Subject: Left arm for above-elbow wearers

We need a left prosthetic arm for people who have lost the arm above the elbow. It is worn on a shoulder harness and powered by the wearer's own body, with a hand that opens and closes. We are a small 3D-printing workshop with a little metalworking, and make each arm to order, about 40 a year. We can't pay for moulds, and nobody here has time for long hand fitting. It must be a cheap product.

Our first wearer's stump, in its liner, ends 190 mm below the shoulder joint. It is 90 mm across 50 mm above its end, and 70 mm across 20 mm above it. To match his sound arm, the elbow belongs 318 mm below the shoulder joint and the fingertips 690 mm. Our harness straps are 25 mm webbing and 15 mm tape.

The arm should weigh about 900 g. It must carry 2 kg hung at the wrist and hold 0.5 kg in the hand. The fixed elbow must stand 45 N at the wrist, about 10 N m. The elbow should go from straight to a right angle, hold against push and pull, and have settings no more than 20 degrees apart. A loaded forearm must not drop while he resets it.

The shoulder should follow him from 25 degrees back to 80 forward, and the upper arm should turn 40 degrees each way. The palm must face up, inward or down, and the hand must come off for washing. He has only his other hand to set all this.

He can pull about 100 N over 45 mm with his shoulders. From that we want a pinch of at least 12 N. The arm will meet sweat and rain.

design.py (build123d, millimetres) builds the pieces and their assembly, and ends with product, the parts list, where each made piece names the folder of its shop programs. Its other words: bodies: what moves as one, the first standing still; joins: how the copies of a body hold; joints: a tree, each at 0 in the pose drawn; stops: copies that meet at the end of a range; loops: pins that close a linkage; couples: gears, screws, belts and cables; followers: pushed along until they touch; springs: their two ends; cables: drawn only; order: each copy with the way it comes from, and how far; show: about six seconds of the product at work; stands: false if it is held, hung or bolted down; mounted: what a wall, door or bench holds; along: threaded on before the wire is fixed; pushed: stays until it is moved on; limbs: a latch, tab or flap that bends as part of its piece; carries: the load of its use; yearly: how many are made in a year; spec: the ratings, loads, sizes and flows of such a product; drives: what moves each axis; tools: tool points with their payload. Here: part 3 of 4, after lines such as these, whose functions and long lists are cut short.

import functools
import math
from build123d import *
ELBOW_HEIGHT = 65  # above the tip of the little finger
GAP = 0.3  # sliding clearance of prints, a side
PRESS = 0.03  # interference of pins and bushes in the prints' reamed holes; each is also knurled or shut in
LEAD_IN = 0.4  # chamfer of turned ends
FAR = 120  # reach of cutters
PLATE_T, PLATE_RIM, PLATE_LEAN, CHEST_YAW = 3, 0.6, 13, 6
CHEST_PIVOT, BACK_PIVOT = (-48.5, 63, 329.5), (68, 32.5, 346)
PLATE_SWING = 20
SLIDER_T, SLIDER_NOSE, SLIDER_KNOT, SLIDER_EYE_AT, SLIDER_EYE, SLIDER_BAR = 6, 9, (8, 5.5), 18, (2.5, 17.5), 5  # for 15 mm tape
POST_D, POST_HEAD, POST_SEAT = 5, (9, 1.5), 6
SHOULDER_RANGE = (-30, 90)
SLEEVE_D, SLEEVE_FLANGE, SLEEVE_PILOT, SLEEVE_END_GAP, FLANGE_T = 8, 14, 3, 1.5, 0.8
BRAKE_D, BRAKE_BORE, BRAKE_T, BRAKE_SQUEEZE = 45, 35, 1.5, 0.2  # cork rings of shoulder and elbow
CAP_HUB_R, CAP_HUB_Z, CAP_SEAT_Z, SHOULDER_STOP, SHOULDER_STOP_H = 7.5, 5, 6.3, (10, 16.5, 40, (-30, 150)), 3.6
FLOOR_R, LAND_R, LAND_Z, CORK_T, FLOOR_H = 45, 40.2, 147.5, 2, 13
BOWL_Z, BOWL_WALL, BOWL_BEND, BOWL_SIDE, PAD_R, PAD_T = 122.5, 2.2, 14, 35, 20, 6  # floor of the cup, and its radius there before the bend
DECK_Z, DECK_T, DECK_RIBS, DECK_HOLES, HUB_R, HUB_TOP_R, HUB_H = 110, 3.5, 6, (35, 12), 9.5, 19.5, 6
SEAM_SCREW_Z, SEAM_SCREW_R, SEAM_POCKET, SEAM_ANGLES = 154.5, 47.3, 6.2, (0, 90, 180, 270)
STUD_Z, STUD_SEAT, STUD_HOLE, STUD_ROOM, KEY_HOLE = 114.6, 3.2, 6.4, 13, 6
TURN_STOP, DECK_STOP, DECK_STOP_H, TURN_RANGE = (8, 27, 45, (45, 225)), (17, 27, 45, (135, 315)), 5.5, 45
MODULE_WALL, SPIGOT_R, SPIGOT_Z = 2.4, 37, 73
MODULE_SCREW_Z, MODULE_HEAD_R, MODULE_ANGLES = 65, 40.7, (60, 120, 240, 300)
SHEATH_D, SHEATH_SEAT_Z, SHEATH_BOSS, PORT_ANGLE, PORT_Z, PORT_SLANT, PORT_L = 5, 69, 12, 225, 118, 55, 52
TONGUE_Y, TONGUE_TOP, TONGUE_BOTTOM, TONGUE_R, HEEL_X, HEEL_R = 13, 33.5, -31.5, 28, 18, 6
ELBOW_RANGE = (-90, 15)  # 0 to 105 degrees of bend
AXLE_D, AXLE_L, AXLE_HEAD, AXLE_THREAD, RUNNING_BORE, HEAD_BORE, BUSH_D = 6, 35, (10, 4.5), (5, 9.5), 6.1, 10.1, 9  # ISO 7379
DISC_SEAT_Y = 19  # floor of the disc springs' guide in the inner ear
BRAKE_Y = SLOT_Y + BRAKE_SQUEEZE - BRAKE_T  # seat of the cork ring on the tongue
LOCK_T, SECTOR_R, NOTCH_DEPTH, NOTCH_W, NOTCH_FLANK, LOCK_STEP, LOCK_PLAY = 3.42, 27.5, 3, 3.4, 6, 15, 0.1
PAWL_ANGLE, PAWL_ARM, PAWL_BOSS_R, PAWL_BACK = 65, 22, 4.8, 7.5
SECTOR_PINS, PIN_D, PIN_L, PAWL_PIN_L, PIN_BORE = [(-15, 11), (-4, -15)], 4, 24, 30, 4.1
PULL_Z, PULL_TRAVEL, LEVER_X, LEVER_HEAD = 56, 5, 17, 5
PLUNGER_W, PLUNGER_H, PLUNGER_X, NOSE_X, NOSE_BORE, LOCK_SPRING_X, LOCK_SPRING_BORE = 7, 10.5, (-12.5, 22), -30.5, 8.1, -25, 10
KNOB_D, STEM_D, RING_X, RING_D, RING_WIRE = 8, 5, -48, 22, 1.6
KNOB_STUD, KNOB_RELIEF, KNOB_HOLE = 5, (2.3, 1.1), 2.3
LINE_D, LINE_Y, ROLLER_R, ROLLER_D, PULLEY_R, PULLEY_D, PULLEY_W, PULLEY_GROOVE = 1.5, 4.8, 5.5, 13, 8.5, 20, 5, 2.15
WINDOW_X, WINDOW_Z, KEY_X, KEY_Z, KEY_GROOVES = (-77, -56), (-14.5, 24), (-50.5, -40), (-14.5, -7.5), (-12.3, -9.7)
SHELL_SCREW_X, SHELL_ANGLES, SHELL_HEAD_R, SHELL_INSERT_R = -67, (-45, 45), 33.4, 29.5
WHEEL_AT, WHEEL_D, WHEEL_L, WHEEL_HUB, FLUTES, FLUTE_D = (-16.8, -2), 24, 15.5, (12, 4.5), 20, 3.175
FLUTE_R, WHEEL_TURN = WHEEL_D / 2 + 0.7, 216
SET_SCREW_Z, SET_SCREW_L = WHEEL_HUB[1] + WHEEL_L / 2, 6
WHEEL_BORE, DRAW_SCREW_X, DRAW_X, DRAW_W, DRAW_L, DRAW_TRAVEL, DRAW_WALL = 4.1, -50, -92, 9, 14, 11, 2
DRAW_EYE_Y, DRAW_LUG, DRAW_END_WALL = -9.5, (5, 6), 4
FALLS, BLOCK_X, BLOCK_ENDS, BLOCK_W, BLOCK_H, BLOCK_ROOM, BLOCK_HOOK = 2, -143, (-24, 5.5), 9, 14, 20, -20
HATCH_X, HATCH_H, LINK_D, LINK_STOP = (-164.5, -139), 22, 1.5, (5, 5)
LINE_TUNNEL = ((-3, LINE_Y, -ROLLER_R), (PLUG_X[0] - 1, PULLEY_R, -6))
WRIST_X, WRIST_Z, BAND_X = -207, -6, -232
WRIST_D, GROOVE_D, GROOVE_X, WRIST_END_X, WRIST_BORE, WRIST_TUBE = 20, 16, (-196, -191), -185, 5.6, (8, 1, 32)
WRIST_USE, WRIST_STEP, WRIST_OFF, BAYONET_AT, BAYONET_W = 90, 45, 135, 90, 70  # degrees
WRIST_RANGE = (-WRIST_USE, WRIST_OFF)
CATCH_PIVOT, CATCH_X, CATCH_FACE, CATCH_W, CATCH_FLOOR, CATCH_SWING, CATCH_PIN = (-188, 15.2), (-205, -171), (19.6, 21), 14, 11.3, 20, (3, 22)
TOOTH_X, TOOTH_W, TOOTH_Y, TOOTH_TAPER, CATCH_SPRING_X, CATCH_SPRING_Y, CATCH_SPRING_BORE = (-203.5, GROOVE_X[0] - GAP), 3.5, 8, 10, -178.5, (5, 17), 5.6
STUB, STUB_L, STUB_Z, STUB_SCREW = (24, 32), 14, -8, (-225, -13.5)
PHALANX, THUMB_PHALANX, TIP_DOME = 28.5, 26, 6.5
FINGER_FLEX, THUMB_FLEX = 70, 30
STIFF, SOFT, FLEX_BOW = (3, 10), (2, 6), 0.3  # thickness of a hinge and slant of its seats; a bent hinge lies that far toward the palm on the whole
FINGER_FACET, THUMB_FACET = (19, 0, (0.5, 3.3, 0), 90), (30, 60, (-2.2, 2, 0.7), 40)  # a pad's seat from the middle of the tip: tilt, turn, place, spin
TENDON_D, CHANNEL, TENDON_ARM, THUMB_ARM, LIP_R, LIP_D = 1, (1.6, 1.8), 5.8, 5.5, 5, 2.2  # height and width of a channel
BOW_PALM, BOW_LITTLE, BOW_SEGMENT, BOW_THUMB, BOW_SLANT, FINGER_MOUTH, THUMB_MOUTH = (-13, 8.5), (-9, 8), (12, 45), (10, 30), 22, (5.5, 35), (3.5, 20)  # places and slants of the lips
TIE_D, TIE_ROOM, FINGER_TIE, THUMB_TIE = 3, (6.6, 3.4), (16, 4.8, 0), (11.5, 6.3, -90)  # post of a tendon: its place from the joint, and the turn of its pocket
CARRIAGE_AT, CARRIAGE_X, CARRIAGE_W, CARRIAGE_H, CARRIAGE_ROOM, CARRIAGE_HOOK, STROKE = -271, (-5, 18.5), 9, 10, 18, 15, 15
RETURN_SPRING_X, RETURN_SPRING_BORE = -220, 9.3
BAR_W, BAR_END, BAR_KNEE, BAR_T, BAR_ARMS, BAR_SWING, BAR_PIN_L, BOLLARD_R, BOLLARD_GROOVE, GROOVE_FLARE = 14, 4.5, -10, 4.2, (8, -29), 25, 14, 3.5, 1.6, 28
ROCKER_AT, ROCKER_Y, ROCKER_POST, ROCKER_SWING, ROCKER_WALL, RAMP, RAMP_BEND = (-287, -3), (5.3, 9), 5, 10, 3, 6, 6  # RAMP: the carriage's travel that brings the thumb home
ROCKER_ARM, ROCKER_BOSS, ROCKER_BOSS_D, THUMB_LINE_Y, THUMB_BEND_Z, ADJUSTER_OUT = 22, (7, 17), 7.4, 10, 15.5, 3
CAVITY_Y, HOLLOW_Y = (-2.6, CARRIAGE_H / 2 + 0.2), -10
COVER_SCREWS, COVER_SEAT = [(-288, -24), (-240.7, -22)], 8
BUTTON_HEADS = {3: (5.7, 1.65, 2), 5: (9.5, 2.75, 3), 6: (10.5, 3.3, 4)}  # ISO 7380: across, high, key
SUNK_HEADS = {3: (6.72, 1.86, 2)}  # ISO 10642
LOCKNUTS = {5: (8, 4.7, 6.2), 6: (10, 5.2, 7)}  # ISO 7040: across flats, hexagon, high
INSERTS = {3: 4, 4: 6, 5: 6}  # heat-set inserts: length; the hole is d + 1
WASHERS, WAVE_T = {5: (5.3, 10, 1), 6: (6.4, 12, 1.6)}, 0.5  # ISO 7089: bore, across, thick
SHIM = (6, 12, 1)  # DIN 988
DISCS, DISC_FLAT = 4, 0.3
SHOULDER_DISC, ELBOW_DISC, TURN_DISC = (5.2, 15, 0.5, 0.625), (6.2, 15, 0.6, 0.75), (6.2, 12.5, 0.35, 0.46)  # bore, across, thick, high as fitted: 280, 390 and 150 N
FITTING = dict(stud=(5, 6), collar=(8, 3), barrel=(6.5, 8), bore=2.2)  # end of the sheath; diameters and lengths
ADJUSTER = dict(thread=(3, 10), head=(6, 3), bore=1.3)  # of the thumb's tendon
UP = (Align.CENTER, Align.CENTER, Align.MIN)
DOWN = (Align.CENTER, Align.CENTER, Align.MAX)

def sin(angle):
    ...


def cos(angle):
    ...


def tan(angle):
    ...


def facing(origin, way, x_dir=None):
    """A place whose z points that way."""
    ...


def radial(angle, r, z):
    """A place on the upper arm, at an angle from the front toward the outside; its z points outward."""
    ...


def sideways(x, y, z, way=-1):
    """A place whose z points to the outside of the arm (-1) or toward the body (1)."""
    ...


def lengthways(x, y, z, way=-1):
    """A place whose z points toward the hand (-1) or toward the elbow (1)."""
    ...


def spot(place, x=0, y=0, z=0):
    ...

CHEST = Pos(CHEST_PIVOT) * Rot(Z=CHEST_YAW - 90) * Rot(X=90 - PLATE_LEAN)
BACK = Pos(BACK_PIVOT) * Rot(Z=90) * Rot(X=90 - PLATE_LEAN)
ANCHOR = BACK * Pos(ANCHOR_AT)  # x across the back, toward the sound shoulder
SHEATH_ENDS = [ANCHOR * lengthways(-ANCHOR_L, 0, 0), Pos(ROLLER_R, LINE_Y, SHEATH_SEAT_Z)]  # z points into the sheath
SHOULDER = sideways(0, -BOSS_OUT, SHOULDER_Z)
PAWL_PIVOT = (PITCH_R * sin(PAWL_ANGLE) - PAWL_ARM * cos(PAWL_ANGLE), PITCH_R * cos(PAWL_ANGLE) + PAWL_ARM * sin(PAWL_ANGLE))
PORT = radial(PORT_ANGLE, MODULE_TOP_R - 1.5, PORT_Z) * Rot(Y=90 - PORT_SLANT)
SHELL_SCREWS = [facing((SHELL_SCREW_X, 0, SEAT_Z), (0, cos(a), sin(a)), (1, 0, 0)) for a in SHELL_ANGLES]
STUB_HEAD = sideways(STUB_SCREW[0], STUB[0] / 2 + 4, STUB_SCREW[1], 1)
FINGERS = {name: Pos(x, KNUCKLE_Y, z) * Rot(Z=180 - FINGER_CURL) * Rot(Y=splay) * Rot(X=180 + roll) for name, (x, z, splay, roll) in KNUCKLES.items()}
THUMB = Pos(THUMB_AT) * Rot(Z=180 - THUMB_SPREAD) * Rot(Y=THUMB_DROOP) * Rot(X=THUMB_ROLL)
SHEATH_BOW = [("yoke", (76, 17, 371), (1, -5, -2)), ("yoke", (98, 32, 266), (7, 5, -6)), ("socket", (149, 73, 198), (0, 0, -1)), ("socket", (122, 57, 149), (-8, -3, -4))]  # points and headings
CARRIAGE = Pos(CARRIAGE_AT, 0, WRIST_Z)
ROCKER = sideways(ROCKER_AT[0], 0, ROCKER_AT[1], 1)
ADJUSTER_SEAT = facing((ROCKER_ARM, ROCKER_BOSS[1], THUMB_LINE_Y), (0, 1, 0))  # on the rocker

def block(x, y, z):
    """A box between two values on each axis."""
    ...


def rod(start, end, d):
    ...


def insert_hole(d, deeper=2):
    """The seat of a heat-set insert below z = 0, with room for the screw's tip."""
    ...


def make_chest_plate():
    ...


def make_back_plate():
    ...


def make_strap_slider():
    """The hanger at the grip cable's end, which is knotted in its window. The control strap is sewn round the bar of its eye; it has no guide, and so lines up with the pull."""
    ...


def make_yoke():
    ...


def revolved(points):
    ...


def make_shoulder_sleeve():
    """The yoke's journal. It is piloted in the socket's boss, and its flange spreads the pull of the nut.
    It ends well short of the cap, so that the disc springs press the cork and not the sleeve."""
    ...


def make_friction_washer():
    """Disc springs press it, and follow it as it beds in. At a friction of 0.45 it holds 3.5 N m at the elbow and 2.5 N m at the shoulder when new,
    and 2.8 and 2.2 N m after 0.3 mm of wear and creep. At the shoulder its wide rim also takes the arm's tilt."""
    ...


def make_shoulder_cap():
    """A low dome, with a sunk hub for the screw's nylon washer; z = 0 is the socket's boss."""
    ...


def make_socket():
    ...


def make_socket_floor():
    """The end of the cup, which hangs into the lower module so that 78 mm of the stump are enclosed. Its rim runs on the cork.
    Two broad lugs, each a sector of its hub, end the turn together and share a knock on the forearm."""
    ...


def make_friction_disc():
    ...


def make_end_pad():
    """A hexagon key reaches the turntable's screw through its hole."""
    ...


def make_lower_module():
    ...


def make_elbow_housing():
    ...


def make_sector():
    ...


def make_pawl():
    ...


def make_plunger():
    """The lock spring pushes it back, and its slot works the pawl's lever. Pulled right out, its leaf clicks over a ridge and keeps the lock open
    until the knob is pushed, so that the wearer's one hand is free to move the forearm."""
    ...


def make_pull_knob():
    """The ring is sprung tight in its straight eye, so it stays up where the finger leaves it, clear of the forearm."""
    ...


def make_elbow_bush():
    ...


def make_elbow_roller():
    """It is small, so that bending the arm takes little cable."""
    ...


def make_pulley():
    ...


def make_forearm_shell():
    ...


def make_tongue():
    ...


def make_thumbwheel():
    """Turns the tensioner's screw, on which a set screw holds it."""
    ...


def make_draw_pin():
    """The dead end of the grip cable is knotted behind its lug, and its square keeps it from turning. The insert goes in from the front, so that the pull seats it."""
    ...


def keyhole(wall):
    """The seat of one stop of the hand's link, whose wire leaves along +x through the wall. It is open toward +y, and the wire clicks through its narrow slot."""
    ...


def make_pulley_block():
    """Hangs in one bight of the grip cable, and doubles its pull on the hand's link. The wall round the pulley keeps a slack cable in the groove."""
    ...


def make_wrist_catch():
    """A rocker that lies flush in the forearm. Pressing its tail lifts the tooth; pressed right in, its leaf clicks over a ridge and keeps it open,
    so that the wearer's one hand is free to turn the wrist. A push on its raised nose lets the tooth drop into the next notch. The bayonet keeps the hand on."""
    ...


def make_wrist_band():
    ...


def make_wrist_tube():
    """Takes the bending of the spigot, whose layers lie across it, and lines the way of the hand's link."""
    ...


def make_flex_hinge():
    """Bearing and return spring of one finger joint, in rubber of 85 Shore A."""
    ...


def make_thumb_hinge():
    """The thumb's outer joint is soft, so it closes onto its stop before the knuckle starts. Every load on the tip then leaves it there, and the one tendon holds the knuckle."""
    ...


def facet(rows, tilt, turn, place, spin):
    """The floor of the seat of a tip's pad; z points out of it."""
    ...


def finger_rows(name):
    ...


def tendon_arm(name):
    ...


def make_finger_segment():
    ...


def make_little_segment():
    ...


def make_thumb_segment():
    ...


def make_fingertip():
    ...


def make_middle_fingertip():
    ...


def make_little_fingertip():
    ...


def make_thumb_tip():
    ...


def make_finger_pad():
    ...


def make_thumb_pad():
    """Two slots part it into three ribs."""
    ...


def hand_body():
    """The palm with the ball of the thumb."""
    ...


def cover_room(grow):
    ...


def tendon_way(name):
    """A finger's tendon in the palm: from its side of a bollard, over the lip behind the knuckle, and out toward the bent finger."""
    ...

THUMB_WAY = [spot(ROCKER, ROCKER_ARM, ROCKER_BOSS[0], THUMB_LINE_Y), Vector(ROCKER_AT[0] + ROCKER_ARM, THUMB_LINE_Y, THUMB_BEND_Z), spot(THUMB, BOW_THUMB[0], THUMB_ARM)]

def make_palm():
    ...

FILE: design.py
def make_palm_cover():
    with BuildPart() as cover:
        add(hand_body())
        add(cover_room(0), mode=Mode.INTERSECT)
        with Locations(*(sideways(x, COVER_SEAT, z, 1) for x, z in COVER_SCREWS)):
            Cylinder(3.1, 30, align=UP, mode=Mode.SUBTRACT)
            Cylinder(1.7, 10, align=DOWN, mode=Mode.SUBTRACT)
        with BuildSketch(Plane(ROCKER).offset(CAVITY_Y[1])):  # room of the thumb's rocker over its swing
            with BuildLine():
                add([Rot(Z=turn) * rocker_outline().outer_wire() for turn in (0, ROCKER_SWING)])
            make_hull()
            offset(amount=0.6)
        extrude(amount=ROCKER_Y[1] + 0.2 - CAVITY_Y[1], mode=Mode.SUBTRACT)
        side, (near, far) = ROCKER_BOSS_D / 2 + 0.6, ROCKER_BOSS
        with BuildSketch(Plane(ROCKER).offset(CAVITY_Y[1])):  # room of its boss, of the adjuster screwed out and of the knot
            ends = [[Vector(ROCKER_ARM + way * side, y).rotate(Axis.Z, turn) for y in (near - 0.6, far + ADJUSTER["thread"][1] + 3)] for way, turn in ((1, 0), (-1, ROCKER_SWING))]
            Polygon((ROCKER_ARM - side, near - 0.6), *ends[0], *reversed(ends[1]), align=None)
        extrude(amount=THUMB_LINE_Y + side - CAVITY_Y[1], mode=Mode.SUBTRACT)
        with BuildSketch(Plane(ROCKER).offset(CAVITY_Y[1])):  # way of the tendon
            with Locations((ROCKER_ARM - 0.5, near + 1)):
                Rectangle(2 * LIP_D, FAR, align=(Align.CENTER, Align.MAX))
        extrude(amount=THUMB_LINE_Y + LIP_D / 2 - CAVITY_Y[1], mode=Mode.SUBTRACT)
    return cover.part


def make_carriage():
    """Slides on the wrist's axis and holds the balance bar in its fork; the wedge at the fork's root limits the bar's swing. The bar's pin stands out above it, and works the thumb's rocker."""
    (front, rear), half, top = CARRIAGE_X, CARRIAGE_W / 2, CARRIAGE_H / 2
    nose = BAR_W / 2 / cos(BAR_SWING)
    with BuildPart() as carriage:
        add(block(CARRIAGE_X, (-top, top), (-half, half)))
        with BuildSketch(Plane.XZ):
            Polygon((nose, 0), *((x, way * half) for x, way in ((nose + half * tan(BAR_SWING), 1), (front, 1), (front, -1), (nose + half * tan(BAR_SWING), -1))), align=None)
        extrude(amount=BAR_T / 2 + 0.2, both=True, mode=Mode.SUBTRACT)
        add([rod((0, -top, 0), (0, top, 0), PIN_D - PRESS), Pos(CARRIAGE_HOOK, 0) * keyhole(rear - CARRIAGE_HOOK)], mode=Mode.SUBTRACT)
    return carriage.part


def make_balance_bar():
    """One tendon runs in a round groove about each end and serves two fingers. Index and middle finger, which pinch, hang on the short arm and get four fifths of the pull.
    It is deepest at the pin, where it is bent most."""
    root, half, edge = BOLLARD_R - TENDON_D / 2, BOLLARD_GROOVE / 2, BAR_W / 2
    short, long = -BAR_ARMS[0] - BAR_END, BAR_END - BAR_ARMS[1]
    with BuildPart() as bar:
        with BuildSketch() as plate:
            Polygon((-edge, short), (edge, short), (edge, -BAR_KNEE), (BAR_END, long), (-edge, long), align=None)
            fillet(plate.vertices(), BAR_END)
            Circle(PIN_BORE / 2 + 0.1, mode=Mode.SUBTRACT)
        extrude(amount=BAR_T / 2, both=True)
        with BuildSketch():
            reach, flare = root + BOLLARD_GROOVE, BAR_W * tan(GROOVE_FLARE)
            for arm, way in zip(BAR_ARMS, (1, -1)):  # a groove flares toward the fingers, so that its tendon can leave aslant
                with Locations((0, -arm)):
                    Polygon(*[(x, way * y) for x, y in ((BAR_W, -reach), (BAR_W, reach), (0, reach), (-BAR_W, reach + flare), (-BAR_W, -reach))][::way], align=None)
                    Circle(root, mode=Mode.SUBTRACT)
        extrude(amount=half, both=True, mode=Mode.SUBTRACT)
    return bar.part


def cam_path():
    """The way of the bar's pin as the rocker sees it: a ramp, and then a dwell that lies along the carriage's track."""
    x, y = CARRIAGE_AT - ROCKER_AT[0], ROCKER_AT[1] - WRIST_Z
    return [Vector(x, y), *(Vector(x + travel, y).rotate(Axis.Z, -ROCKER_SWING) for travel in (RAMP, CARRIAGE_ROOM + GAP))]


@functools.cache
def rocker_outline():
    with BuildSketch() as outline:
        with BuildLine():
            CenterArc((0, 0), ROCKER_POST / 2 + ROCKER_WALL - 0.6, 0, 360)
            CenterArc(cam_path()[-1], PIN_D / 2 + ROCKER_WALL, 0, 360)
            Polyline(*((ROCKER_ARM + way * ROCKER_BOSS_D / 2, ROCKER_BOSS[1]) for way in (-1, 1)))
        make_hull()
    return outline.sketch.face()


def make_thumb_rocker():
    """The ramp of its slot draws 3.8 mm of the thumb's tendon in the carriage's first 7 mm, well before the fingers arrive. The dwell then keeps the thumb there, and takes no pull from the fingers."""
    low, high = ROCKER_Y
    with BuildPart() as rocker:
        extrude(Pos(0, 0, low) * rocker_outline(), amount=high - low, dir=(0, 0, 1))
        with BuildSketch(Plane.XZ.offset(-ROCKER_BOSS[0])):  # boss of the adjuster
            with Locations((ROCKER_ARM, THUMB_LINE_Y)):
                Circle(ROCKER_BOSS_D / 2)
                Rectangle(ROCKER_BOSS_D, THUMB_LINE_Y - low, align=(Align.CENTER, Align.MAX))
        extrude(amount=ROCKER_BOSS[0] - ROCKER_BOSS[1])
        with BuildSketch():
            with BuildLine():
                path = FilletPolyline(*(point - Vector(0, 0.1) for point in cam_path()), radius=RAMP_BEND)
            SlotArc(path.wire(), PIN_D + 0.4)
            Circle(ROCKER_POST / 2 + 0.2)
        extrude(amount=high, mode=Mode.SUBTRACT)
        add(ADJUSTER_SEAT * insert_hole(3, ROCKER_BOSS[1] - ROCKER_BOSS[0] - INSERTS[3]), mode=Mode.SUBTRACT)
    return rocker.part


# Springs and bought parts

LOCK_SPRING = dict(wire=0.6, outer=9.4, active_coils=4, free_length=22, fitted_length=PLUNGER_X[0] - LOCK_SPRING_X)  # 4 to 6 N
CATCH_SPRING = dict(wire=0.5, outer=5, active_coils=10, free_length=16, fitted_length=CATCH_SPRING_Y[1] - CATCH_SPRING_Y[0])  # 2.4 to 4.3 N
RETURN_SPRING = dict(wire=0.7, outer=8.5, active_coils=16, free_length=57.5, fitted_length=RETURN_SPRING_X - CARRIAGE_AT - CARRIAGE_X[1])  # 7 to 11 N


def ring(bore, outside, height):
    return revolved([(bore / 2, 0), (outside / 2, 0), (outside / 2, height), (bore / 2, height)])


def coil(spring):
    return ring(spring["outer"] - 2 * spring["wire"], spring["outer"], spring["fitted_length"])


def make_lock_spring():
    return coil(LOCK_SPRING)


def make_catch_spring():
    return coil(CATCH_SPRING)


def make_return_spring():
    """Lies round the hand's link and draws block, cable and slider back, so that the fingers' hinges have only their own tendons to move."""
    return coil(RETURN_SPRING)


def disc_spring(bore, outside, thick, high):
    """As fitted, with its inner edge down."""
    inner, outer = bore / 2, outside / 2
    return revolved([(inner, 0), (inner + DISC_FLAT, 0), (outer, high - thick), (outer, high), (outer - DISC_FLAT, high), (inner, thick)])


def make_sheath_fitting():
    """Its barrel is crimped on the sheath, and its hollow stud swivels, so that it is screwed in without twisting the sheath."""
    (stud, stud_l), (collar, collar_l), (barrel, barrel_l), bore = FITTING.values()
    return revolved([(bore / 2, -stud_l), (stud / 2 - LEAD_IN, -stud_l), (stud / 2, LEAD_IN - stud_l), (stud / 2, 0), (collar / 2, 0), (collar / 2, collar_l), (barrel / 2, collar_l), (barrel / 2, collar_l + barrel_l),
                     (SHEATH_D / 2 + 0.1, collar_l + barrel_l), (SHEATH_D / 2 + 0.1, collar_l), (bore / 2, collar_l)])


def make_tendon_adjuster():
    """The thumb's tendon runs through it and is knotted on its head. One turn sets the closed thumb by 3.5 degrees, and takes up what the knots give."""
    (d, length), (across, high), bore = ADJUSTER.values()
    return revolved([(bore / 2, -length), *shank(d, length)[1:], (d / 2, 0), (across / 2, 0), (across / 2, high), (bore / 2, high)])


def make_cable_stop():
    return ring(LINK_D, *LINK_STOP)


def make_pull_ring():
    with BuildPart() as pull:
        Torus((RING_D - RING_WIRE) / 2, RING_WIRE / 2)
    return pull.part


def keyed(points, top, key, depth):
    """A screw of that profile, with a hexagon socket in its top."""
    with BuildPart() as screw:
        add(revolved(points))
        with BuildSketch(Plane.XY.offset(top)):
            RegularPolygon(key / 2, 6, major_radius=False)
        extrude(amount=-depth, mode=Mode.SUBTRACT)
    return screw.part


def shank(d, length):
    return [(0, -length), (0.4 * d, -length), (d / 2, 0.1 * d - length)]


def make_button_screw(d, length):
    across, high, key = BUTTON_HEADS[d]
    r = across / 2
    return keyed([*shank(d, length), (d / 2, 0), (r, 0), (r, 0.15 * high), (0.88 * r, 0.45 * high), (0.68 * r, 0.78 * high), (0.42 * r, high), (0, high)], high, key, 0.6 * high)


def make_sunk_screw(d, length):
    across, high, key = SUNK_HEADS[d]
    return keyed([*shank(d, length), (d / 2, -high), (across / 2, 0), (0, 0)], 0, key, 0.7 * high)


def make_cap_screw(d, length):
    r = 0.75 * d + 0.5
    return keyed([*shank(d, length), (d / 2, 0), (r, 0), (r, 0.9 * d), (r - 0.1 * d, d), (0, d)], d, 0.75 * d, 0.55 * d)


def make_set_screw(d, length):
    return keyed([*shank(d, length), (d / 2, 0), (0, 0)], 0, d / 2, 2)


def make_elbow_axle():
    (across, high), (d, thread) = AXLE_HEAD, AXLE_THREAD
    return keyed([*shank(d, AXLE_L + thread), (d / 2, -AXLE_L), (AXLE_D / 2, -AXLE_L), (AXLE_D / 2, 0), (across / 2, 0), (across / 2, high - 0.5), (across / 2 - 0.5, high), (0, high)], high, 3, 2.5)


def make_locknut(d):
    flats, hexagon, high = LOCKNUTS[d]
    with BuildPart() as nut:
        with BuildSketch():
            RegularPolygon(flats / 2, 6, major_radius=False)
        extrude(amount=hexagon)
        with Locations((0, 0, hexagon)):
            Cone(0.47 * flats, 0.4 * flats, high - hexagon, align=UP)
        Cylinder(d / 2, high, align=UP, mode=Mode.SUBTRACT)
    return nut.part


def make_insert(d):
    return revolved([(d / 2, -INSERTS[d]), (d / 2 + 0.5, -INSERTS[d]), (d / 2 + 0.5, 0), (d / 2, 0)])


def make_dowel(d, length):
    return revolved([(0, 0), (0.4 * d, 0), (d / 2, 0.1 * d), (d / 2, length - 0.1 * d), (0.4 * d, length), (0, length)])

POST_L = POST_SEAT + PLATE_T


def make_binding_post():
    r, high = POST_HEAD[0] / 2, POST_HEAD[1]
    return revolved([(2, -POST_L), (POST_D / 2, -POST_L), (POST_D / 2, 0), (r, 0), (r, high - 0.5), (r - 0.6, high), (0, high), (0, -1), (2, -1)])


def make_binding_screw():
    r, high = POST_HEAD[0] / 2, POST_HEAD[1]
    with BuildPart() as screw:
        add(revolved([*shank(4, 6), (2, 0), (r, 0), (r, high - 0.5), (r - 0.6, high), (0, high)]))
        with Locations((0, 0, high)):
            Box(2 * r, 1, 1.6, mode=Mode.SUBTRACT)
    return screw.part


# Where the copies stand

ARM = Pos(0, 0, ELBOW_HEIGHT)
FLIP = Rot(X=180)
WHEEL = lengthways(WINDOW_X[0] + 0.1, *WHEEL_AT, 1) * Rot(Z=WHEEL_TURN)
DRAW = lengthways(DRAW_X, *WHEEL_AT, 1)
BLOCK = Pos(BLOCK_X, 0, WRIST_Z)
HOOKS = [lengthways(CARRIAGE_AT + CARRIAGE_HOOK, 0, WRIST_Z), lengthways(BLOCK_X + BLOCK_HOOK, 0, WRIST_Z, 1)]
NOSE = lengthways(NOSE_X, 0, PULL_Z)
CAP_SEAT, DISC_SEAT, STUD = SHOULDER * Pos(0, 0, CAP_SEAT_Z), sideways(0, DISC_SEAT_Y, 0, 1), Pos(0, 0, STUD_Z)
SMALL_T, LARGE_T = WASHERS[5][2], WASHERS[6][2]
SLEEVE_BACK = SHOULDER * Pos(0, 0, -SLEEVE_PILOT - FLANGE_T)
DIGITS = {**FINGERS, "thumb": THUMB}
MIDDLE_JOINTS = {name: place * Pos(THUMB_PHALANX if name == "thumb" else PHALANX, 0) for name, place in DIGITS.items()}
FACETS = {name: place * facet(finger_rows(name), *(THUMB_FACET if name == "thumb" else FINGER_FACET)) for name, place in DIGITS.items()}


def stack(seat, disc):
    """The places of a brake's disc springs, turned by turns, and the place on top of them."""
    return [seat * Pos(0, 0, (k + k % 2) * disc[3]) * Rot(X=180 * k) for k in range(DISCS)], seat * Pos(0, 0, DISCS * disc[3])


SHOULDER_STACK, SHOULDER_NUT = stack(SLEEVE_BACK * FLIP, SHOULDER_DISC)
ELBOW_STACK, ELBOW_WASHER = stack(DISC_SEAT * Pos(0, 0, SHIM[2]), ELBOW_DISC)
TURN_STACK, STUD_HEAD = stack(STUD * Pos(0, 0, LARGE_T + SHIM[2]), TURN_DISC)

if __name__ == "__main__":
    post, post_screw, wave, washer, large_washer = make_binding_post(), make_binding_screw(), ring(*WASHERS[5][:2], WAVE_T), ring(*WASHERS[5]), ring(*WASHERS[6])
    small_insert, seam_screw, cork = make_insert(3), make_button_screw(3, 6), make_friction_washer()
    sector_pin, shell_screw, stop = make_dowel(PIN_D, PIN_L), make_sunk_screw(3, 8), make_cable_stop()
    nut, bush, hinge, hand_screw = make_locknut(5), make_elbow_bush(), make_flex_hinge(), make_button_screw(3, 8)
    shoulder_spring, elbow_spring, turn_spring = (disc_spring(*disc) for disc in (SHOULDER_DISC, ELBOW_DISC, TURN_DISC))
    shim, large_insert, fitting = ring(*SHIM), make_insert(5), make_sheath_fitting()
    segment, fingertip, finger_pad = make_finger_segment(), make_fingertip(), make_finger_pad()
    assembly = Compound(children=[
        ARM * make_yoke(),  # Yoke-1
        ARM * CHEST * make_chest_plate(),  # Chest plate-1
        ARM * BACK * make_back_plate(),  # Back plate-1
        ARM * CHEST * Pos(0, 0, POST_SEAT) * post,  # Binding post-1
        ARM * BACK * Pos(0, 0, -PLATE_T) * FLIP * post,  # Binding post-2
        ARM * CHEST * Pos(0, 0, -PLATE_T) * FLIP * post_screw,  # Binding screw-1
        ARM * BACK * Pos(0, 0, POST_SEAT) * post_screw,  # Binding screw-2
        *[ARM * place * wave for place in (CHEST, BACK)],  # Plate wave washer
        ARM * ANCHOR * make_strap_slider(),  # Strap slider-1
        ARM * make_socket(),  # Socket-1
        ARM * SLEEVE_BACK * make_shoulder_sleeve(),  # Shoulder sleeve-1
        ARM * SHOULDER * Pos(0, 0, -BRAKE_SQUEEZE) * cork,  # Friction washer-1
        ARM * SHOULDER * make_shoulder_cap(),  # Shoulder cap-1
        ARM * CAP_SEAT * washer,  # Nylon washer M5-1
        ARM * CAP_SEAT * Pos(0, 0, SMALL_T) * make_button_screw(5, 20),  # Shoulder screw-1
        *[ARM * place * shoulder_spring for place in SHOULDER_STACK],  # Shoulder disc spring
        ARM * SHOULDER_NUT * nut,  # Locknut M5-1
        ARM * make_socket_floor(),  # Socket floor-1
        ARM * Pos(0, 0, BOWL_Z) * make_end_pad(),  # End pad-1
        *[ARM * radial(a, FLOOR_R - 0.1, SEAM_SCREW_Z) * small_insert for a in SEAM_ANGLES],  # Insert M3
        *[ARM * radial(a, SEAM_SCREW_R, SEAM_SCREW_Z) * seam_screw for a in SEAM_ANGLES],  # Seam screw
        ARM * Pos(0, 0, LAND_Z) * make_friction_disc(),  # Friction disc-1
        ARM * STUD * large_washer,  # Nylon washer M6-1
        ARM * STUD * Pos(0, 0, LARGE_T) * shim,  # Shim-1
        *[ARM * place * turn_spring for place in TURN_STACK],  # Turntable disc spring
        ARM * STUD_HEAD * make_button_screw(6, 20),  # Turntable screw-1
        ARM * Pos(0, 0, DECK_Z - DECK_T) * FLIP * make_locknut(6),  # Locknut M6-1
        ARM * make_lower_module(),  # Lower module-1
        ARM * make_elbow_housing(),  # Elbow housing-1
        *[ARM * radial(a, SPIGOT_R - 0.1, MODULE_SCREW_Z) * small_insert for a in MODULE_ANGLES],  # Insert M3
        *[ARM * radial(a, MODULE_HEAD_R, MODULE_SCREW_Z) * shell_screw for a in MODULE_ANGLES],  # Shell screw
        ARM * sideways(0, -TONGUE_Y - FLANGE_T, 0) * make_elbow_axle(),  # Elbow axle-1
        ARM * DISC_SEAT * shim,  # Shim-2
        *[ARM * place * elbow_spring for place in ELBOW_STACK],  # Elbow disc spring
        ARM * ELBOW_WASHER * washer,  # Washer M5-1
        ARM * ELBOW_WASHER * Pos(0, 0, SMALL_T) * nut,  # Locknut M5-2
        *[ARM * place * large_insert for place in SHEATH_ENDS],  # Insert M5
        *[ARM * place * fitting for place in SHEATH_ENDS],  # Sheath fitting
        ARM * sideways(PAWL_PIVOT[0], LOCK_T / 2, PAWL_PIVOT[1]) * make_pawl(),  # Pawl-1
        ARM * sideways(PAWL_PIVOT[0], PAWL_PIN_L / 2, PAWL_PIVOT[1]) * make_dowel(PIN_D, PAWL_PIN_L),  # Pawl pin-1
        ARM * Pos(0, 0, PULL_Z) * make_plunger(),  # Plunger-1
        ARM * NOSE * small_insert,  # Insert M3-9
        ARM * NOSE * make_pull_knob(),  # Pull knob-1
        ARM * lengthways(RING_X, 0, PULL_Z + (KNOB_HOLE - RING_D) / 2) * make_pull_ring(),  # Pull ring-1
        ARM * lengthways(LOCK_SPRING_X, 0, PULL_Z, 1) * make_lock_spring(),  # Lock spring-1
        ARM * sideways(0, LINE_Y, 0) * make_elbow_roller(),  # Elbow roller-1
        ARM * make_tongue(),  # Tongue-1
        ARM * sideways(0, LOCK_T / 2, 0) * make_sector(),  # Sector-1
        *[ARM * sideways(x, PIN_L / 2, z) * sector_pin for x, z in SECTOR_PINS],  # Sector pin
        *[ARM * sideways(0, -way * (y + FLANGE_T), 0, way) * bush for way, y in ((1, TONGUE_Y), (-1, BRAKE_Y))],  # Elbow bush
        ARM * sideways(0, BRAKE_Y, 0, 1) * cork,  # Friction washer-2
        ARM * make_forearm_shell(),  # Forearm shell-1
        *[ARM * place * Pos(0, 0, SHELL_INSERT_R) * small_insert for place in SHELL_SCREWS],  # Insert M3
        *[ARM * place * Pos(0, 0, SHELL_HEAD_R) * shell_screw for place in SHELL_SCREWS],  # Shell screw
        ARM * WHEEL * make_thumbwheel(),  # Thumbwheel-1
        ARM * WHEEL * facing((2 + SET_SCREW_L, 0, SET_SCREW_Z), (1, 0, 0)) * make_set_screw(3, SET_SCREW_L),  # Set screw-1
        ARM * lengthways(DRAW_SCREW_X, *WHEEL_AT, 1) * make_cap_screw(4, 70),  # Tensioner screw-1
        ARM * DRAW * make_draw_pin(),  # Draw pin-1
        ARM * DRAW * Pos(0, 0, -DRAW_L) * FLIP * make_insert(4),  # Insert M4-1
        ARM * BLOCK * make_pulley_block(),  # Pulley block-1
        ARM * BLOCK * make_pulley(),  # Pulley-1
        ARM * BLOCK * Pos(0, 0, -BLOCK_H / 2) * make_dowel(PIN_D, BLOCK_H),  # Tackle pin-1
        ARM * Pos(0, 0, WRIST_Z) * make_wrist_catch(),  # Wrist catch-1
        ARM * Pos(*CATCH_PIVOT, WRIST_Z - CATCH_PIN[1] / 2) * make_dowel(*CATCH_PIN),  # Catch pin-1
        ARM * sideways(CATCH_SPRING_X, CATCH_SPRING_Y[0], WRIST_Z, 1) * make_catch_spring(),  # Catch spring-1
        ARM * make_wrist_band(),  # Wrist band-1
        ARM * lengthways(WRIST_END_X, 0, WRIST_Z) * make_wrist_tube(),  # Wrist tube-1
        ARM * make_palm(),  # Palm-1
        ARM * make_palm_cover(),  # Palm cover-1
        *[ARM * sideways(x, CAVITY_Y[1], z, 1) * small_insert for x, z in COVER_SCREWS],  # Insert M3
        ARM * sideways(STUB_SCREW[0], STUB[0] / 2, STUB_SCREW[1], 1) * small_insert,  # Insert M3-14
        *[ARM * sideways(x, COVER_SEAT, z, 1) * hand_screw for x, z in COVER_SCREWS],  # Hand screw
        ARM * STUB_HEAD * hand_screw,  # Hand screw-3
        ARM * CARRIAGE * make_carriage(),  # Carriage-1
        ARM * CARRIAGE * sideways(0, 0, 0, 1) * make_balance_bar(),  # Balance bar-1
        ARM * CARRIAGE * sideways(0, -CARRIAGE_H / 2, 0, 1) * make_dowel(PIN_D, BAR_PIN_L),  # Bar pin-1
        ARM * ROCKER * make_thumb_rocker(),  # Thumb rocker-1
        ARM * ROCKER * ADJUSTER_SEAT * small_insert,  # Insert M3-15
        ARM * ROCKER * ADJUSTER_SEAT * Pos(0, 0, ADJUSTER_OUT) * make_tendon_adjuster(),  # Tendon adjuster-1
        ARM * lengthways(RETURN_SPRING_X, 0, WRIST_Z) * make_return_spring(),  # Return spring-1
        *[ARM * place * stop for place in HOOKS],  # Cable stop
        *[ARM * place * Rot(X=90) * Pos(0, 0, -STIFF[0] / 2 - FLEX_BOW) * hinge for place in (*DIGITS.values(), *(MIDDLE_JOINTS[name] for name in FINGERS))],  # Flex hinge
        ARM * MIDDLE_JOINTS["thumb"] * Rot(X=90) * Pos(0, 0, -SOFT[0] / 2) * make_thumb_hinge(),  # Thumb hinge-1
        *[ARM * FINGERS[name] * segment for name in ("index", "middle", "ring")],  # Finger segment
        ARM * FINGERS["little"] * make_little_segment(),  # Little segment-1
        ARM * THUMB * make_thumb_segment(),  # Thumb segment-1
        *[ARM * FINGERS[name] * fingertip for name in ("index", "ring")],  # Fingertip
        ARM * FINGERS["middle"] * make_middle_fingertip(),  # Middle fingertip-1
        ARM * FINGERS["little"] * make_little_fingertip(),  # Little fingertip-1
        ARM * THUMB * make_thumb_tip(),  # Thumb tip-1
        *[ARM * FACETS[name] * finger_pad for name in FINGERS],  # Finger pad
        ARM * FACETS["thumb"] * make_thumb_pad(),  # Thumb pad-1
    ])


def at(x, y=None, z=None):
    """A point of the arm's frame in the product's."""
    return list(spot(ARM, *(x if y is None else (x, y, z))))


def way(place, x=0, y=0, z=0):
    """A direction of a place."""
    return list(spot(place, x, y, z) - spot(place))


def copies(name, *numbers):
    return [f"{name}-{n}" for n in numbers]


def made(name, material, finish, **more):
    return {name: {"folder": name.lower().replace(" ", "_"), "material": material, "finish": finish, **more}}


SKIN = "#d8c2bd plastic"
PRINTS = [
    "Yoke", "Chest plate", "Back plate", "Strap slider", "Socket", "Shoulder cap", "Socket floor", "Lower module", "Elbow housing", "Plunger", "Tongue", "Forearm shell", "Draw pin",
    "Pulley block", "Wrist catch", "Wrist band", "Palm", "Palm cover", "Carriage", "Balance bar", "Thumb rocker", "Finger segment", "Little segment", "Thumb segment", "Fingertip",
    "Middle fingertip", "Little fingertip", "Thumb tip",
]
BOUGHT = {
    "Insert M3": "INSERT M3x4", "Insert M4": "INSERT M4x6", "Insert M5": "INSERT M5x6", "Shoulder screw": "ISO7380 M5x20", "Locknut M5": "ISO7040 M5", "Washer M5": "ISO7089 M5",
    "Locknut M6": "ISO7040 M6", "Seam screw": "ISO7380 M3x6", "Turntable screw": "ISO7380 M6x20", "Nylon washer M5": "NYLON M5", "Nylon washer M6": "NYLON M6",
    "Sector pin": "ISO2338 4x24", "Tackle pin": "ISO2338 4x14", "Bar pin": "ISO2338 4x14", "Shell screw": "ISO10642 M3x8", "Set screw": "ISO4026 M3x6", "Hand screw": "ISO7380 M3x8",
    "Tensioner screw": "ISO4762 M4x70",  # threaded to the head
}
STEEL = {"material": "stainless steel 304", "finish": "stainless steel"}
SPRING_STEEL = {"material": "stainless spring steel 301", "finish": "stainless steel"}
pieces = {
    **{key: value for name in PRINTS for key, value in made(name, "PETG", SKIN).items()},
    **{key: value for name in ("Elbow bush", "Elbow roller", "Pulley") for key, value in made(name, "acetal (POM)", "white plastic").items()},
    **{key: value for name in ("Sector", "Pawl", "Wrist tube", "Lock spring", "Catch spring", "Return spring") for key, value in made(name, **STEEL).items()},
    **made("Pull knob", "stainless steel 303", "stainless steel", threads=[{"male": True, "d": 3, "pitch": 0.5, "from": [0, 0, -KNOB_RELIEF[1]], "to": [0, 0, -KNOB_STUD]}]),
    **made("Shoulder sleeve", "aluminium 6061-T6", "aluminium"),
    **made("Thumbwheel", "aluminium 6061-T6", "aluminium"),
    **made("Friction disc", "cork", "cork"),
    **made("Friction washer", "cork", "cork"),
    **made("End pad", "foam", "grey foam"),
    **{key: value for name in ("Flex hinge", "Thumb hinge") for key, value in made(name, "rubber CR", "#d8c2bd rubber").items()},
    **{key: value for name in ("Finger pad", "Thumb pad") for key, value in made(name, "rubber CR", "#d8c2bd rubber").items()},
    **{name: {"bought": part, **({} if name.startswith(("Insert", "Nylon")) else {"finish": "stainless steel"})} for name, part in BOUGHT.items()},
    "Elbow axle": {"bought": "shoulder screw ISO 7379, 6 x 35, M5", **STEEL, "grams": 11.7,
                   "threads": [{"male": True, "d": AXLE_THREAD[0], "pitch": 0.8, "from": [0, 0, -AXLE_L], "to": [0, 0, -AXLE_L - AXLE_THREAD[1]]}]},
    "Pawl pin": {"bought": "pin 4 x 30, knurled to 4.3 at one end", **STEEL, "grams": 3},
    "Catch pin": {"bought": "pin 3 x 22, knurled to 3.2 at one end", **STEEL, "grams": 1.2},
    "Cable stop": {"bought": "crimp stop 5 x 5 for 1.5 mm wire rope", "material": "copper", "finish": "copper", "grams": 0.8},
    "Binding post": {"bought": "binding post 5 x 9, tapped M4", **STEEL, "grams": 1.4, "threads": [{"male": False, "d": 4, "pitch": 0.7, "from": [0, 0, -POST_L], "to": [0, 0, -1]}]},
    "Binding screw": {"bought": "binding screw M4 x 6, slotted, with a locking patch", **STEEL, "grams": 1.2, "threads": [{"male": True, "d": 4, "pitch": 0.7, "from": [0, 0, 0], "to": [0, 0, -6]}]},
    "Plate wave washer": {"bought": "light wave washer 5.3 x 10 x 0.15, 1.5 high, 25 N at 0.5", **STEEL, "grams": 0.1},
    "Shim": {"bought": "shim ring DIN 988, 6 x 12 x 1", **STEEL, "grams": 0.7},
    "Shoulder disc spring": {"bought": "disc spring 15 x 5.2 x 0.5, 1.0 high, 280 N at 0.625", **SPRING_STEEL, "grams": 0.6},
    "Elbow disc spring": {"bought": "disc spring 15 x 6.2 x 0.6, 1.05 high, 390 N at 0.75", **SPRING_STEEL, "grams": 0.7},
    "Turntable disc spring": {"bought": "disc spring 12.5 x 6.2 x 0.35, 0.8 high, 150 N at 0.46", **SPRING_STEEL, "grams": 0.25},
    "Sheath fitting": {"bought": "swivel end fitting M5 x 6, crimped on 5 mm sheath", "material": "aluminium", "finish": "aluminium", "grams": 0.9,
                       "threads": [{"male": True, "d": FITTING["stud"][0], "pitch": 0.8, "from": [0, 0, 0], "to": [0, 0, -FITTING["stud"][1]]}]},
    "Tendon adjuster": {"bought": "hollow knurled cable adjuster M3 x 10, with a locking patch", "material": "brass", "finish": "brass", "grams": 1.1,
                        "threads": [{"male": True, "d": ADJUSTER["thread"][0], "pitch": 0.5, "from": [0, 0, 0], "to": [0, 0, -ADJUSTER["thread"][1]]}]},
    "Pull ring": {"bought": "split ring 22 x 1.6", **STEEL, "grams": 1},
}

SEGMENTS = dict(zip(DIGITS, [*copies("Finger segment", 1, 2, 3), "Little segment-1", "Thumb segment-1"]))
TIPS = dict(zip(DIGITS, ["Fingertip-1", "Middle fingertip-1", "Fingertip-2", "Little fingertip-1", "Thumb tip-1"]))
KNUCKLE_HINGES = dict(zip(DIGITS, copies("Flex hinge", *range(1, 6))))
MIDDLE_HINGES = dict(zip(DIGITS, [*copies("Flex hinge", *range(6, 10)), "Thumb hinge-1"]))
SHOULDER_DISCS, ELBOW_DISCS, TURN_DISCS = (copies(f"{name} disc spring", *range(1, DISCS + 1)) for name in ("Shoulder", "Elbow", "Turntable"))
PADS = dict(zip(DIGITS, [*copies("Finger pad", 1, 2, 3, 4), "Thumb pad-1"]))

# Cables. There is no electric supply: the wearer's shoulder pulls the strap slider with up to 100 N. With the elbow square the thumb is home after 14 mm, index and middle finger
# meet it after 22 mm, and the other two have closed after 30 mm. With the arm straight the cable has unwound 9 mm from the elbow roller; the tensioner gives or takes 11 mm.
# The grip cable (1.5 mm braided line, in a PTFE-lined sheath as far as the elbow) passes under the roller, round the pulley block and back to the tensioner.
# A link of 1.5 mm steel rope with two crimped stops joins the block to the carriage, and is unhooked at the hatch when the hand is taken off.
# The sheath is 465 long and is screwed fast at both ends. The 395 between the yoke and the module's port bow behind the arm; 90 degrees of shoulder swing need 370 at most.
FORWARD, BACKWARD, DOWNWARD = [-1, 0, 0], [1, 0, 0], [0, 0, -1]
SHEATH_IN, SHEATH_OUT = FITTING["collar"][1] + 0.5, FITTING["collar"][1] + FITTING["barrel"][1]
SHEATH = [
    *(["yoke", at(spot(SHEATH_ENDS[0], z=z)), way(ANCHOR, -1)] for z in (SHEATH_IN, SHEATH_OUT)),
    *([body, at(point), list(Vector(heading).normalized())] for body, point, heading in SHEATH_BOW),
    *(["upper arm", at(spot(PORT, z=z)), way(PORT, z=-1)] for z in (8, -34)),
    *(["upper arm", at(spot(SHEATH_ENDS[1], z=z)), DOWNWARD] for z in (SHEATH_OUT, SHEATH_IN)),
]
GRIP_CABLE = [
    ["strap slider", at(spot(ANCHOR, SLIDER_KNOT[0])), way(ANCHOR, -1)],
    *SHEATH[1:-1],
    ["upper arm", at(ROLLER_R, LINE_Y, 0), DOWNWARD],
    ["forearm", at(0, LINE_Y, -ROLLER_R), FORWARD],
    ["forearm", at(LINE_TUNNEL[1]), FORWARD],
    *(["pulley block", at(spot(BLOCK, -PULLEY_R * sin(a), PULLEY_R * cos(a))), [-cos(a), -sin(a), 0]] for a in range(0, 181, 45)),
    ["draw pin", at(DRAW_X - DRAW_L + DRAW_LUG[1] + 2, DRAW_EYE_Y, WRIST_Z), BACKWARD],
]
LINK = [[body, at(spot(hook, z=LINK_STOP[1])), BACKWARD] for body, hook in zip(("carriage", "pulley block"), HOOKS)]


def along(body, start, end, share):
    return [body, at(start + (end - start) * share), list((end - start).normalized())]


def down_digit(name):
    """From the first segment's lip to the post in the tip."""
    place, joint, arm = DIGITS[name], MIDDLE_JOINTS[name], tendon_arm(name)
    first, mouth, post = (BOW_THUMB[0], THUMB_MOUTH[0], THUMB_TIE[0]) if name == "thumb" else (BOW_SEGMENT[0], FINGER_MOUTH[0], FINGER_TIE[0])
    points = [("segment", place, first), ("segment", joint, -mouth), ("tip", joint, mouth), ("tip", joint, post - TIE_D / 2 - 1)]
    return [[f"{name} {body}", at(spot(frame, x, arm - 0.2)), way(place, 1)] for body, frame, x in points]


def tendon(name):
    """Two fingers share one tendon, which slides round its end of the bar; its halves are listed apart, and led by the carriage"""
    start, lip, _ = tendon_way(name)
    return [along("balance bar", start, lip, 0), along("carriage", start, lip, 0.15), along("hand", start + Vector(STROKE / 2, 0, 0), lip, 0.85), *down_digit(name)]


THUMB_TENDON = [
    *(["thumb rocker", at(spot(ROCKER * ADJUSTER_SEAT, z=ADJUSTER_OUT + z)), [0, 0, 1]] for z in (ADJUSTER["head"][1], -ADJUSTER["thread"][1])),
    along("hand", *THUMB_WAY[:2], 0.8), along("hand", *THUMB_WAY[1:], 0.15), *down_digit("thumb"),
]
cables = [
    {"d": SHEATH_D, "finish": "light grey plastic", "through": SHEATH},
    {"d": LINE_D, "finish": "white plastic", "through": GRIP_CABLE},
    {"d": LINK_D, "finish": "stainless steel", "through": LINK},
    *({"d": TENDON_D, "finish": "white plastic", "through": line} for line in (THUMB_TENDON, *map(tendon, FINGERS))),
]

bodies = {
    "yoke": ["Yoke-1", *copies("Binding post", 1, 2), *copies("Binding screw", 1, 2), *copies("Plate wave washer", 1, 2), "Friction washer-1", "Shoulder cap-1", "Nylon washer M5-1",
             "Insert M5-1", "Sheath fitting-1"],
    "chest plate": ["Chest plate-1"],
    "back plate": ["Back plate-1"],
    "strap slider": ["Strap slider-1"],
    "socket": ["Socket-1", "Shoulder sleeve-1", "Shoulder screw-1", *SHOULDER_DISCS, "Locknut M5-1", "Socket floor-1", "End pad-1", *copies("Insert M3", 1, 2, 3, 4),
               *copies("Seam screw", 1, 2, 3, 4), "Friction disc-1", "Nylon washer M6-1"],
    "upper arm": ["Lower module-1", "Elbow housing-1", *copies("Insert M3", 5, 6, 7, 8), *copies("Shell screw", 1, 2, 3, 4), "Elbow axle-1", "Shim-2", *ELBOW_DISCS, "Washer M5-1", "Locknut M5-2",
                  "Pawl pin-1", "Lock spring-1", "Turntable screw-1", *TURN_DISCS, "Shim-1", "Locknut M6-1", "Insert M5-2", "Sheath fitting-2"],
    "plunger": ["Plunger-1", "Insert M3-9", "Pull knob-1"],
    "ring": ["Pull ring-1"],
    "pawl": ["Pawl-1"],
    "elbow roller": ["Elbow roller-1"],
    "forearm": ["Tongue-1", "Sector-1", *copies("Sector pin", 1, 2), *copies("Elbow bush", 1, 2), "Friction washer-2", "Forearm shell-1", *copies("Insert M3", 10, 11), *copies("Shell screw", 5, 6),
                "Catch pin-1", "Catch spring-1"],
    "thumbwheel": ["Thumbwheel-1", "Set screw-1", "Tensioner screw-1"],
    "draw pin": ["Draw pin-1", "Insert M4-1"],
    "pulley block": ["Pulley block-1", "Tackle pin-1", "Cable stop-2"],
    "pulley": ["Pulley-1"],
    "wrist catch": ["Wrist catch-1"],
    "hand": ["Palm-1", "Wrist band-1", "Wrist tube-1", "Palm cover-1", *copies("Insert M3", 12, 13, 14), *copies("Hand screw", 1, 2, 3), "Return spring-1"],
    "carriage": ["Carriage-1", "Bar pin-1", "Cable stop-1"],
    "balance bar": ["Balance bar-1"],
    "thumb rocker": ["Thumb rocker-1", "Insert M3-15", "Tendon adjuster-1"],
    **{f"{name} segment": [SEGMENTS[name], KNUCKLE_HINGES[name], MIDDLE_HINGES[name]] for name in DIGITS},
    **{f"{name} tip": [TIPS[name], PADS[name]] for name in DIGITS},
}

INSERT_HOSTS = [*["Socket floor-1"] * 4, *["Elbow housing-1"] * 4, "Plunger-1", *["Tongue-1"] * 2, *["Palm-1"] * 3, "Thumb rocker-1"]
joins = [
    *([f"Insert M3-{n}", host, "press"] for n, host in enumerate(INSERT_HOSTS, 1)), ["Insert M4-1", "Draw pin-1", "press"],  # knurled, and melted in
    ["Insert M5-1", "Yoke-1", "press"], ["Insert M5-2", "Elbow housing-1", "press"],
    ["Pawl pin-1", "Elbow housing-1", "press"], ["Catch pin-1", "Forearm shell-1", "press"],
    ["Bar pin-1", "Carriage-1", "press"], ["Tackle pin-1", "Pulley block-1", "press"],  # the tackle pin is flush, and both are shut in by their tracks
    *([name, "Tongue-1", "press"] for name in copies("Sector pin", 1, 2) + copies("Elbow bush", 1, 2)),  # the housing's ears shut these in
    ["Friction disc-1", "Socket floor-1", "glue"], ["End pad-1", "Socket floor-1", "glue"], ["Wrist tube-1", "Wrist band-1", "glue"],
    ["Friction washer-1", "Yoke-1", "glue"], ["Friction washer-2", "Tongue-1", "glue"], *([PADS[name], TIPS[name], "glue"] for name in DIGITS),
    *([KNUCKLE_HINGES[name], other, "snap"] for name in DIGITS for other in ("Palm-1", SEGMENTS[name])),
    *([MIDDLE_HINGES[name], other, "snap"] for name in DIGITS for other in (SEGMENTS[name], TIPS[name])),
]


def joint(name, kind, on, moves, point, axis, span=None, **more):
    return {"name": name, "type": kind, "on": on, "moves": moves, "at": at(point), "axis": axis, **({"range": list(span)} if span else {}), **more}


ACROSS, LEVER_AT = [0, 1, 0], (LEVER_X, 0, PULL_Z)
DRAW_TURN = 360 * DRAW_TRAVEL / 0.7  # pitch of M4
LEVER_OUT, LEVER_L = LEVER_X - PAWL_PIVOT[0], math.dist((LEVER_X, PULL_Z), PAWL_PIVOT)
PAWL_LIFT = math.degrees(math.asin((LEVER_OUT - PULL_TRAVEL) / LEVER_L) - math.asin(LEVER_OUT / LEVER_L))
RING_UP, RING_RANGE, GRIP = 100, (-43, 195), FALLS * STROKE
UNLOCKED = {"ring": RING_UP, "lock": PULL_TRAVEL, "pawl": PAWL_LIFT}
joints = [
    joint("chest pivot", "hinge", "yoke", "chest plate", CHEST_PIVOT, way(CHEST, z=1), (-PLATE_SWING, PLATE_SWING), holds_by=["Plate wave washer-1", "Chest plate-1"]),
    joint("back pivot", "hinge", "yoke", "back plate", BACK_PIVOT, way(BACK, z=1), (-PLATE_SWING, PLATE_SWING), holds_by=["Plate wave washer-2", "Back plate-1"]),
    joint("grip", "slide", "yoke", "strap slider", spot(ANCHOR), way(ANCHOR, 1), (0, GRIP), holds_by="hand"),  # it hangs on the cable; the wearer's strap draws it, the return spring takes it back
    joint("shoulder", "hinge", "yoke", "socket", spot(SHOULDER), ACROSS, SHOULDER_RANGE, holds_by=["Friction washer-1", "Socket-1"]),
    joint("upper arm turn", "hinge", "socket", "upper arm", (0, 0, LAND_Z), [0, 0, 1], (-TURN_RANGE, TURN_RANGE), holds_by=["Friction disc-1", "Lower module-1"]),
    joint("lock", "slide", "upper arm", "plunger", LEVER_AT, FORWARD, (0, PULL_TRAVEL), after={"ring": RING_UP}),
    joint("ring", "hinge", "plunger", "ring", (RING_X, 0, PULL_Z), ACROSS, RING_RANGE, holds_by=["Pull ring-1", "Pull knob-1"]),
    joint("pawl", "hinge", "upper arm", "pawl", (PAWL_PIVOT[0], 0, PAWL_PIVOT[1]), ACROSS, (PAWL_LIFT, 0), after={"ring": RING_UP}),
    joint("elbow roller", "hinge", "upper arm", "elbow roller", (0, LINE_Y, 0), ACROSS),
    # The elbow moves only once the ring has been raised and pulled until it clicks; the cork then holds forearm and payload until the knob is pushed.
    joint("elbow", "hinge", "upper arm", "forearm", (0, 0, 0), ACROSS, ELBOW_RANGE, after=UNLOCKED, holds_by=["Pawl-1", "Sector-1"], lifted=True),
    joint("tensioner", "hinge", "forearm", "thumbwheel", spot(WHEEL), BACKWARD, (-DRAW_TURN, DRAW_TURN)),
    joint("draw pin", "slide", "forearm", "draw pin", spot(DRAW), BACKWARD, (-DRAW_TRAVEL, DRAW_TRAVEL)),
    joint("pulley block", "slide", "forearm", "pulley block", spot(BLOCK), BACKWARD, (0, STROKE)),
    joint("pulley", "hinge", "pulley block", "pulley", spot(BLOCK), [0, 0, 1]),
    joint("wrist catch", "hinge", "forearm", "wrist catch", (*CATCH_PIVOT, WRIST_Z), DOWNWARD, (0, CATCH_SWING)),
    joint("wrist", "hinge", "forearm", "hand", (WRIST_X, 0, WRIST_Z), BACKWARD, WRIST_RANGE, after={"wrist catch": CATCH_SWING}, holds_by=["Wrist catch-1", "Wrist band-1"]),
    joint("carriage", "slide", "hand", "carriage", spot(CARRIAGE), BACKWARD, (0, STROKE)),
    joint("balance bar", "hinge", "carriage", "balance bar", spot(CARRIAGE), ACROSS, (-BAR_SWING, BAR_SWING), after={"grip": GRIP / 2}),
    joint("thumb rocker", "hinge", "hand", "thumb rocker", spot(ROCKER, z=ROCKER_Y[0]), ACROSS, (0, ROCKER_SWING)),
]

FLEX = {name: THUMB_FLEX if name == "thumb" else FINGER_FLEX for name in DIGITS}
for name, place in DIGITS.items():
    joints += [
        joint(f"{name} knuckle", "hinge", "hand", f"{name} segment", spot(place), way(place, z=1), (0, FLEX[name]), flexes=KNUCKLE_HINGES[name]),
        joint(f"{name} joint", "hinge", f"{name} segment", f"{name} tip", spot(MIDDLE_JOINTS[name]), way(place, z=1), (0, FLEX[name]), flexes=MIDDLE_HINGES[name]),
    ]

CLOSED = {"index": (61.5, 25.3), "middle": (63.7, 26.3), "ring": (68, 68), "little": (68, 68), "thumb": (5, THUMB_FLEX)}  # degrees in knuckle and joint when the pads meet
# The fingers share the carriage's travel as they meet resistance, and the thumb's tip closes before its knuckle
couples = [
    {"follows": "draw pin", "drive": "tensioner", "ratio": DRAW_TRAVEL / -DRAW_TURN, "between": ["Insert M4-1", "Tensioner screw-1"]},
    {"follows": "pulley block", "drive": "grip", "ratio": 1 / FALLS, "cable": True},
    {"follows": "carriage", "drive": "pulley block", "ratio": 1, "cable": True},
]
for name, angles in CLOSED.items():
    drive, travel = ("thumb rocker", ROCKER_SWING) if name == "thumb" else ("carriage", STROKE)
    couples += [{"follows": f"{name} {hinge}", "drive": drive, "ratio": angle / travel, "cable": True} for hinge, angle in zip(("knuckle", "joint"), angles)]


def stops(name, span, *between):
    return [{"joint": name, "at": end, "between": list(between)} for end in span]


def put(names, side=None, travel=None, **more):
    return {"put": [names] if isinstance(names, str) else names, **({"from": side, "travel": travel} if side else {}), **more}


def each(name, first, places, travel):
    """Screws or inserts that go in one by one, each along its own axis."""
    return [put(f"{name}-{n}", way(place, z=1), travel) for n, place in enumerate(places, first)]


UPWARD, OUTWARD = [0, 0, 1], [0, -1, 0]
SEAM_PLACES, MODULE_PLACES = ([radial(a, 1, 0) for a in angles] for angles in (SEAM_ANGLES, MODULE_ANGLES))
order = [  # the hinges go in wetted with soapy water, the lines are threaded and tied as each piece goes in, and the pull knob gets a drop of thread lock
    {"group": "carriage", "steps": [put("Carriage-1"), put("Balance bar-1", FORWARD, 15), put("Bar pin-1", ACROSS, 15)]},
    {"group": "rocker", "steps": [put("Thumb rocker-1"), put("Insert M3-15", DOWNWARD, 10), put("Tendon adjuster-1", DOWNWARD, 12)]},
    {"group": "wrist", "steps": [put("Wrist band-1"), put("Wrist tube-1", BACKWARD, 35)]},
    {"group": "hand", "steps": [
        put("Palm-1"), put(copies("Insert M3", 12, 13, 14), ACROSS, 50),
        *(put(group[name], way(place, 1), 30) for group in (KNUCKLE_HINGES, SEGMENTS, MIDDLE_HINGES, TIPS) for name, place in DIGITS.items()),
        *(put(PADS[name], way(place, z=1), 5) for name, place in FACETS.items()),
        put("Return spring-1", path=[[-26, 0, 0], [0, 70, 0]]), put("@carriage", ACROSS, 70), put("Cable stop-1", ACROSS, 70),  # the link's other stop is pushed through the spring first
        put("@rocker", ACROSS, 20), put("Palm cover-1", path=[[0, 18, 0], [0, 0, -12], [0, 50, 0]]), put(copies("Hand screw", 1, 2), ACROSS, 40), put("@wrist", BACKWARD, 20), put("Hand screw-3", ACROSS, 20)]},
    {"group": "draw pin", "steps": [put("Draw pin-1"), put("Insert M4-1", FORWARD, 10)]},
    {"group": "pulley block", "steps": [put("Pulley block-1"), put("Pulley-1", BACKWARD, 25), put("Tackle pin-1", UPWARD, 20)]},
    {"group": "forearm", "steps": [
        put("Tongue-1"), *each("Insert M3", 10, SHELL_SCREWS, 10),
        put("Sector-1", BACKWARD, 70), put(copies("Sector pin", 1, 2), ACROSS, 30),
        put("@draw pin", DOWNWARD, 30), put("Thumbwheel-1", OUTWARD, 35), put("Tensioner screw-1", BACKWARD, 100), put("Set screw-1", way(WHEEL, 1), 20),
        put("@pulley block", FORWARD, 45), put("Forearm shell-1", FORWARD, 160), *each("Shell screw", 5, SHELL_SCREWS, 15),
        put("Elbow bush-1", OUTWARD, 8), put("Elbow bush-2", ACROSS, 8), put("Friction washer-2", ACROSS, 8),
        put("@hand", FORWARD, 30, turn={"at": at(WRIST_X, 0, WRIST_Z), "axis": BACKWARD, "angle": WRIST_OFF}), put("Cable stop-2", ACROSS, 35),
        put("Catch spring-1", ACROSS, 25), put("Wrist catch-1", ACROSS, 20), put("Catch pin-1", DOWNWARD, 30)]},
    {"group": "plunger", "steps": [put("Plunger-1"), put("Insert M3-9", FORWARD, 10)]},
    {"group": "floor", "steps": [put("Socket floor-1"), *each("Insert M3", 1, SEAM_PLACES, 10), put("Friction disc-1", DOWNWARD, 50)]},
    {"group": "turntable", "steps": [
        put("Lower module-1"), put("Locknut M6-1", DOWNWARD, 70), put("@floor", UPWARD, 50),
        *(put(name, UPWARD, 70) for name in ("Nylon washer M6-1", "Shim-1", *TURN_DISCS, "Turntable screw-1", "End pad-1"))]},
    {"group": "arm", "steps": [
        put("Elbow housing-1"), *each("Insert M3", 5, MODULE_PLACES, 10), put("Insert M5-2", UPWARD, 12),
        put("Lock spring-1", BACKWARD, 80), put("@plunger", BACKWARD, 80), put("Pawl-1", DOWNWARD, 90), put("Pawl pin-1", ACROSS, 60),
        put("@forearm", [-sin(PAWL_ANGLE), 0, -cos(PAWL_ANGLE)], 90), put("Elbow roller-1", BACKWARD, 60), put("Elbow axle-1", OUTWARD, 65),
        *(put(name, ACROSS, 25) for name in ("Shim-2", *ELBOW_DISCS, "Washer M5-1", "Locknut M5-2")), put("Sheath fitting-2", UPWARD, 15),  # the sheath already runs through the module's port
        put("@turntable", UPWARD, 30), *each("Shell screw", 1, MODULE_PLACES, 15), put("Pull knob-1", FORWARD, 25), put("Pull ring-1", in_place="threaded"),
        put("Socket-1", UPWARD, 30), *each("Seam screw", 1, SEAM_PLACES, 15)]},
    put("Yoke-1"), put("Insert M5-1", way(ANCHOR, -1), 10),
    put("Binding post-1", way(CHEST, z=1), 15), put("Plate wave washer-1", way(CHEST, z=-1), 10), put("Chest plate-1", way(CHEST, z=-1), 15), put("Binding screw-1", way(CHEST, z=-1), 15),
    put("Plate wave washer-2", way(BACK, z=-1), 10), put("Back plate-1", way(BACK, z=-1), 25), put("Binding post-2", way(BACK, z=-1), 15), put("Binding screw-2", way(BACK, z=1), 15),
    put("Friction washer-1", ACROSS, 10), put("@arm", ACROSS, 12), put("Shoulder sleeve-1", ACROSS, 20),
    *(put(name, OUTWARD, 25) for name in ("Shoulder cap-1", "Nylon washer M5-1", "Shoulder screw-1")), *(put(name, ACROSS, 15) for name in (*SHOULDER_DISCS, "Locknut M5-1")),
    put("Sheath fitting-1", way(ANCHOR, -1), 10), put("Strap slider-1", way(ANCHOR, 1), 20),
]
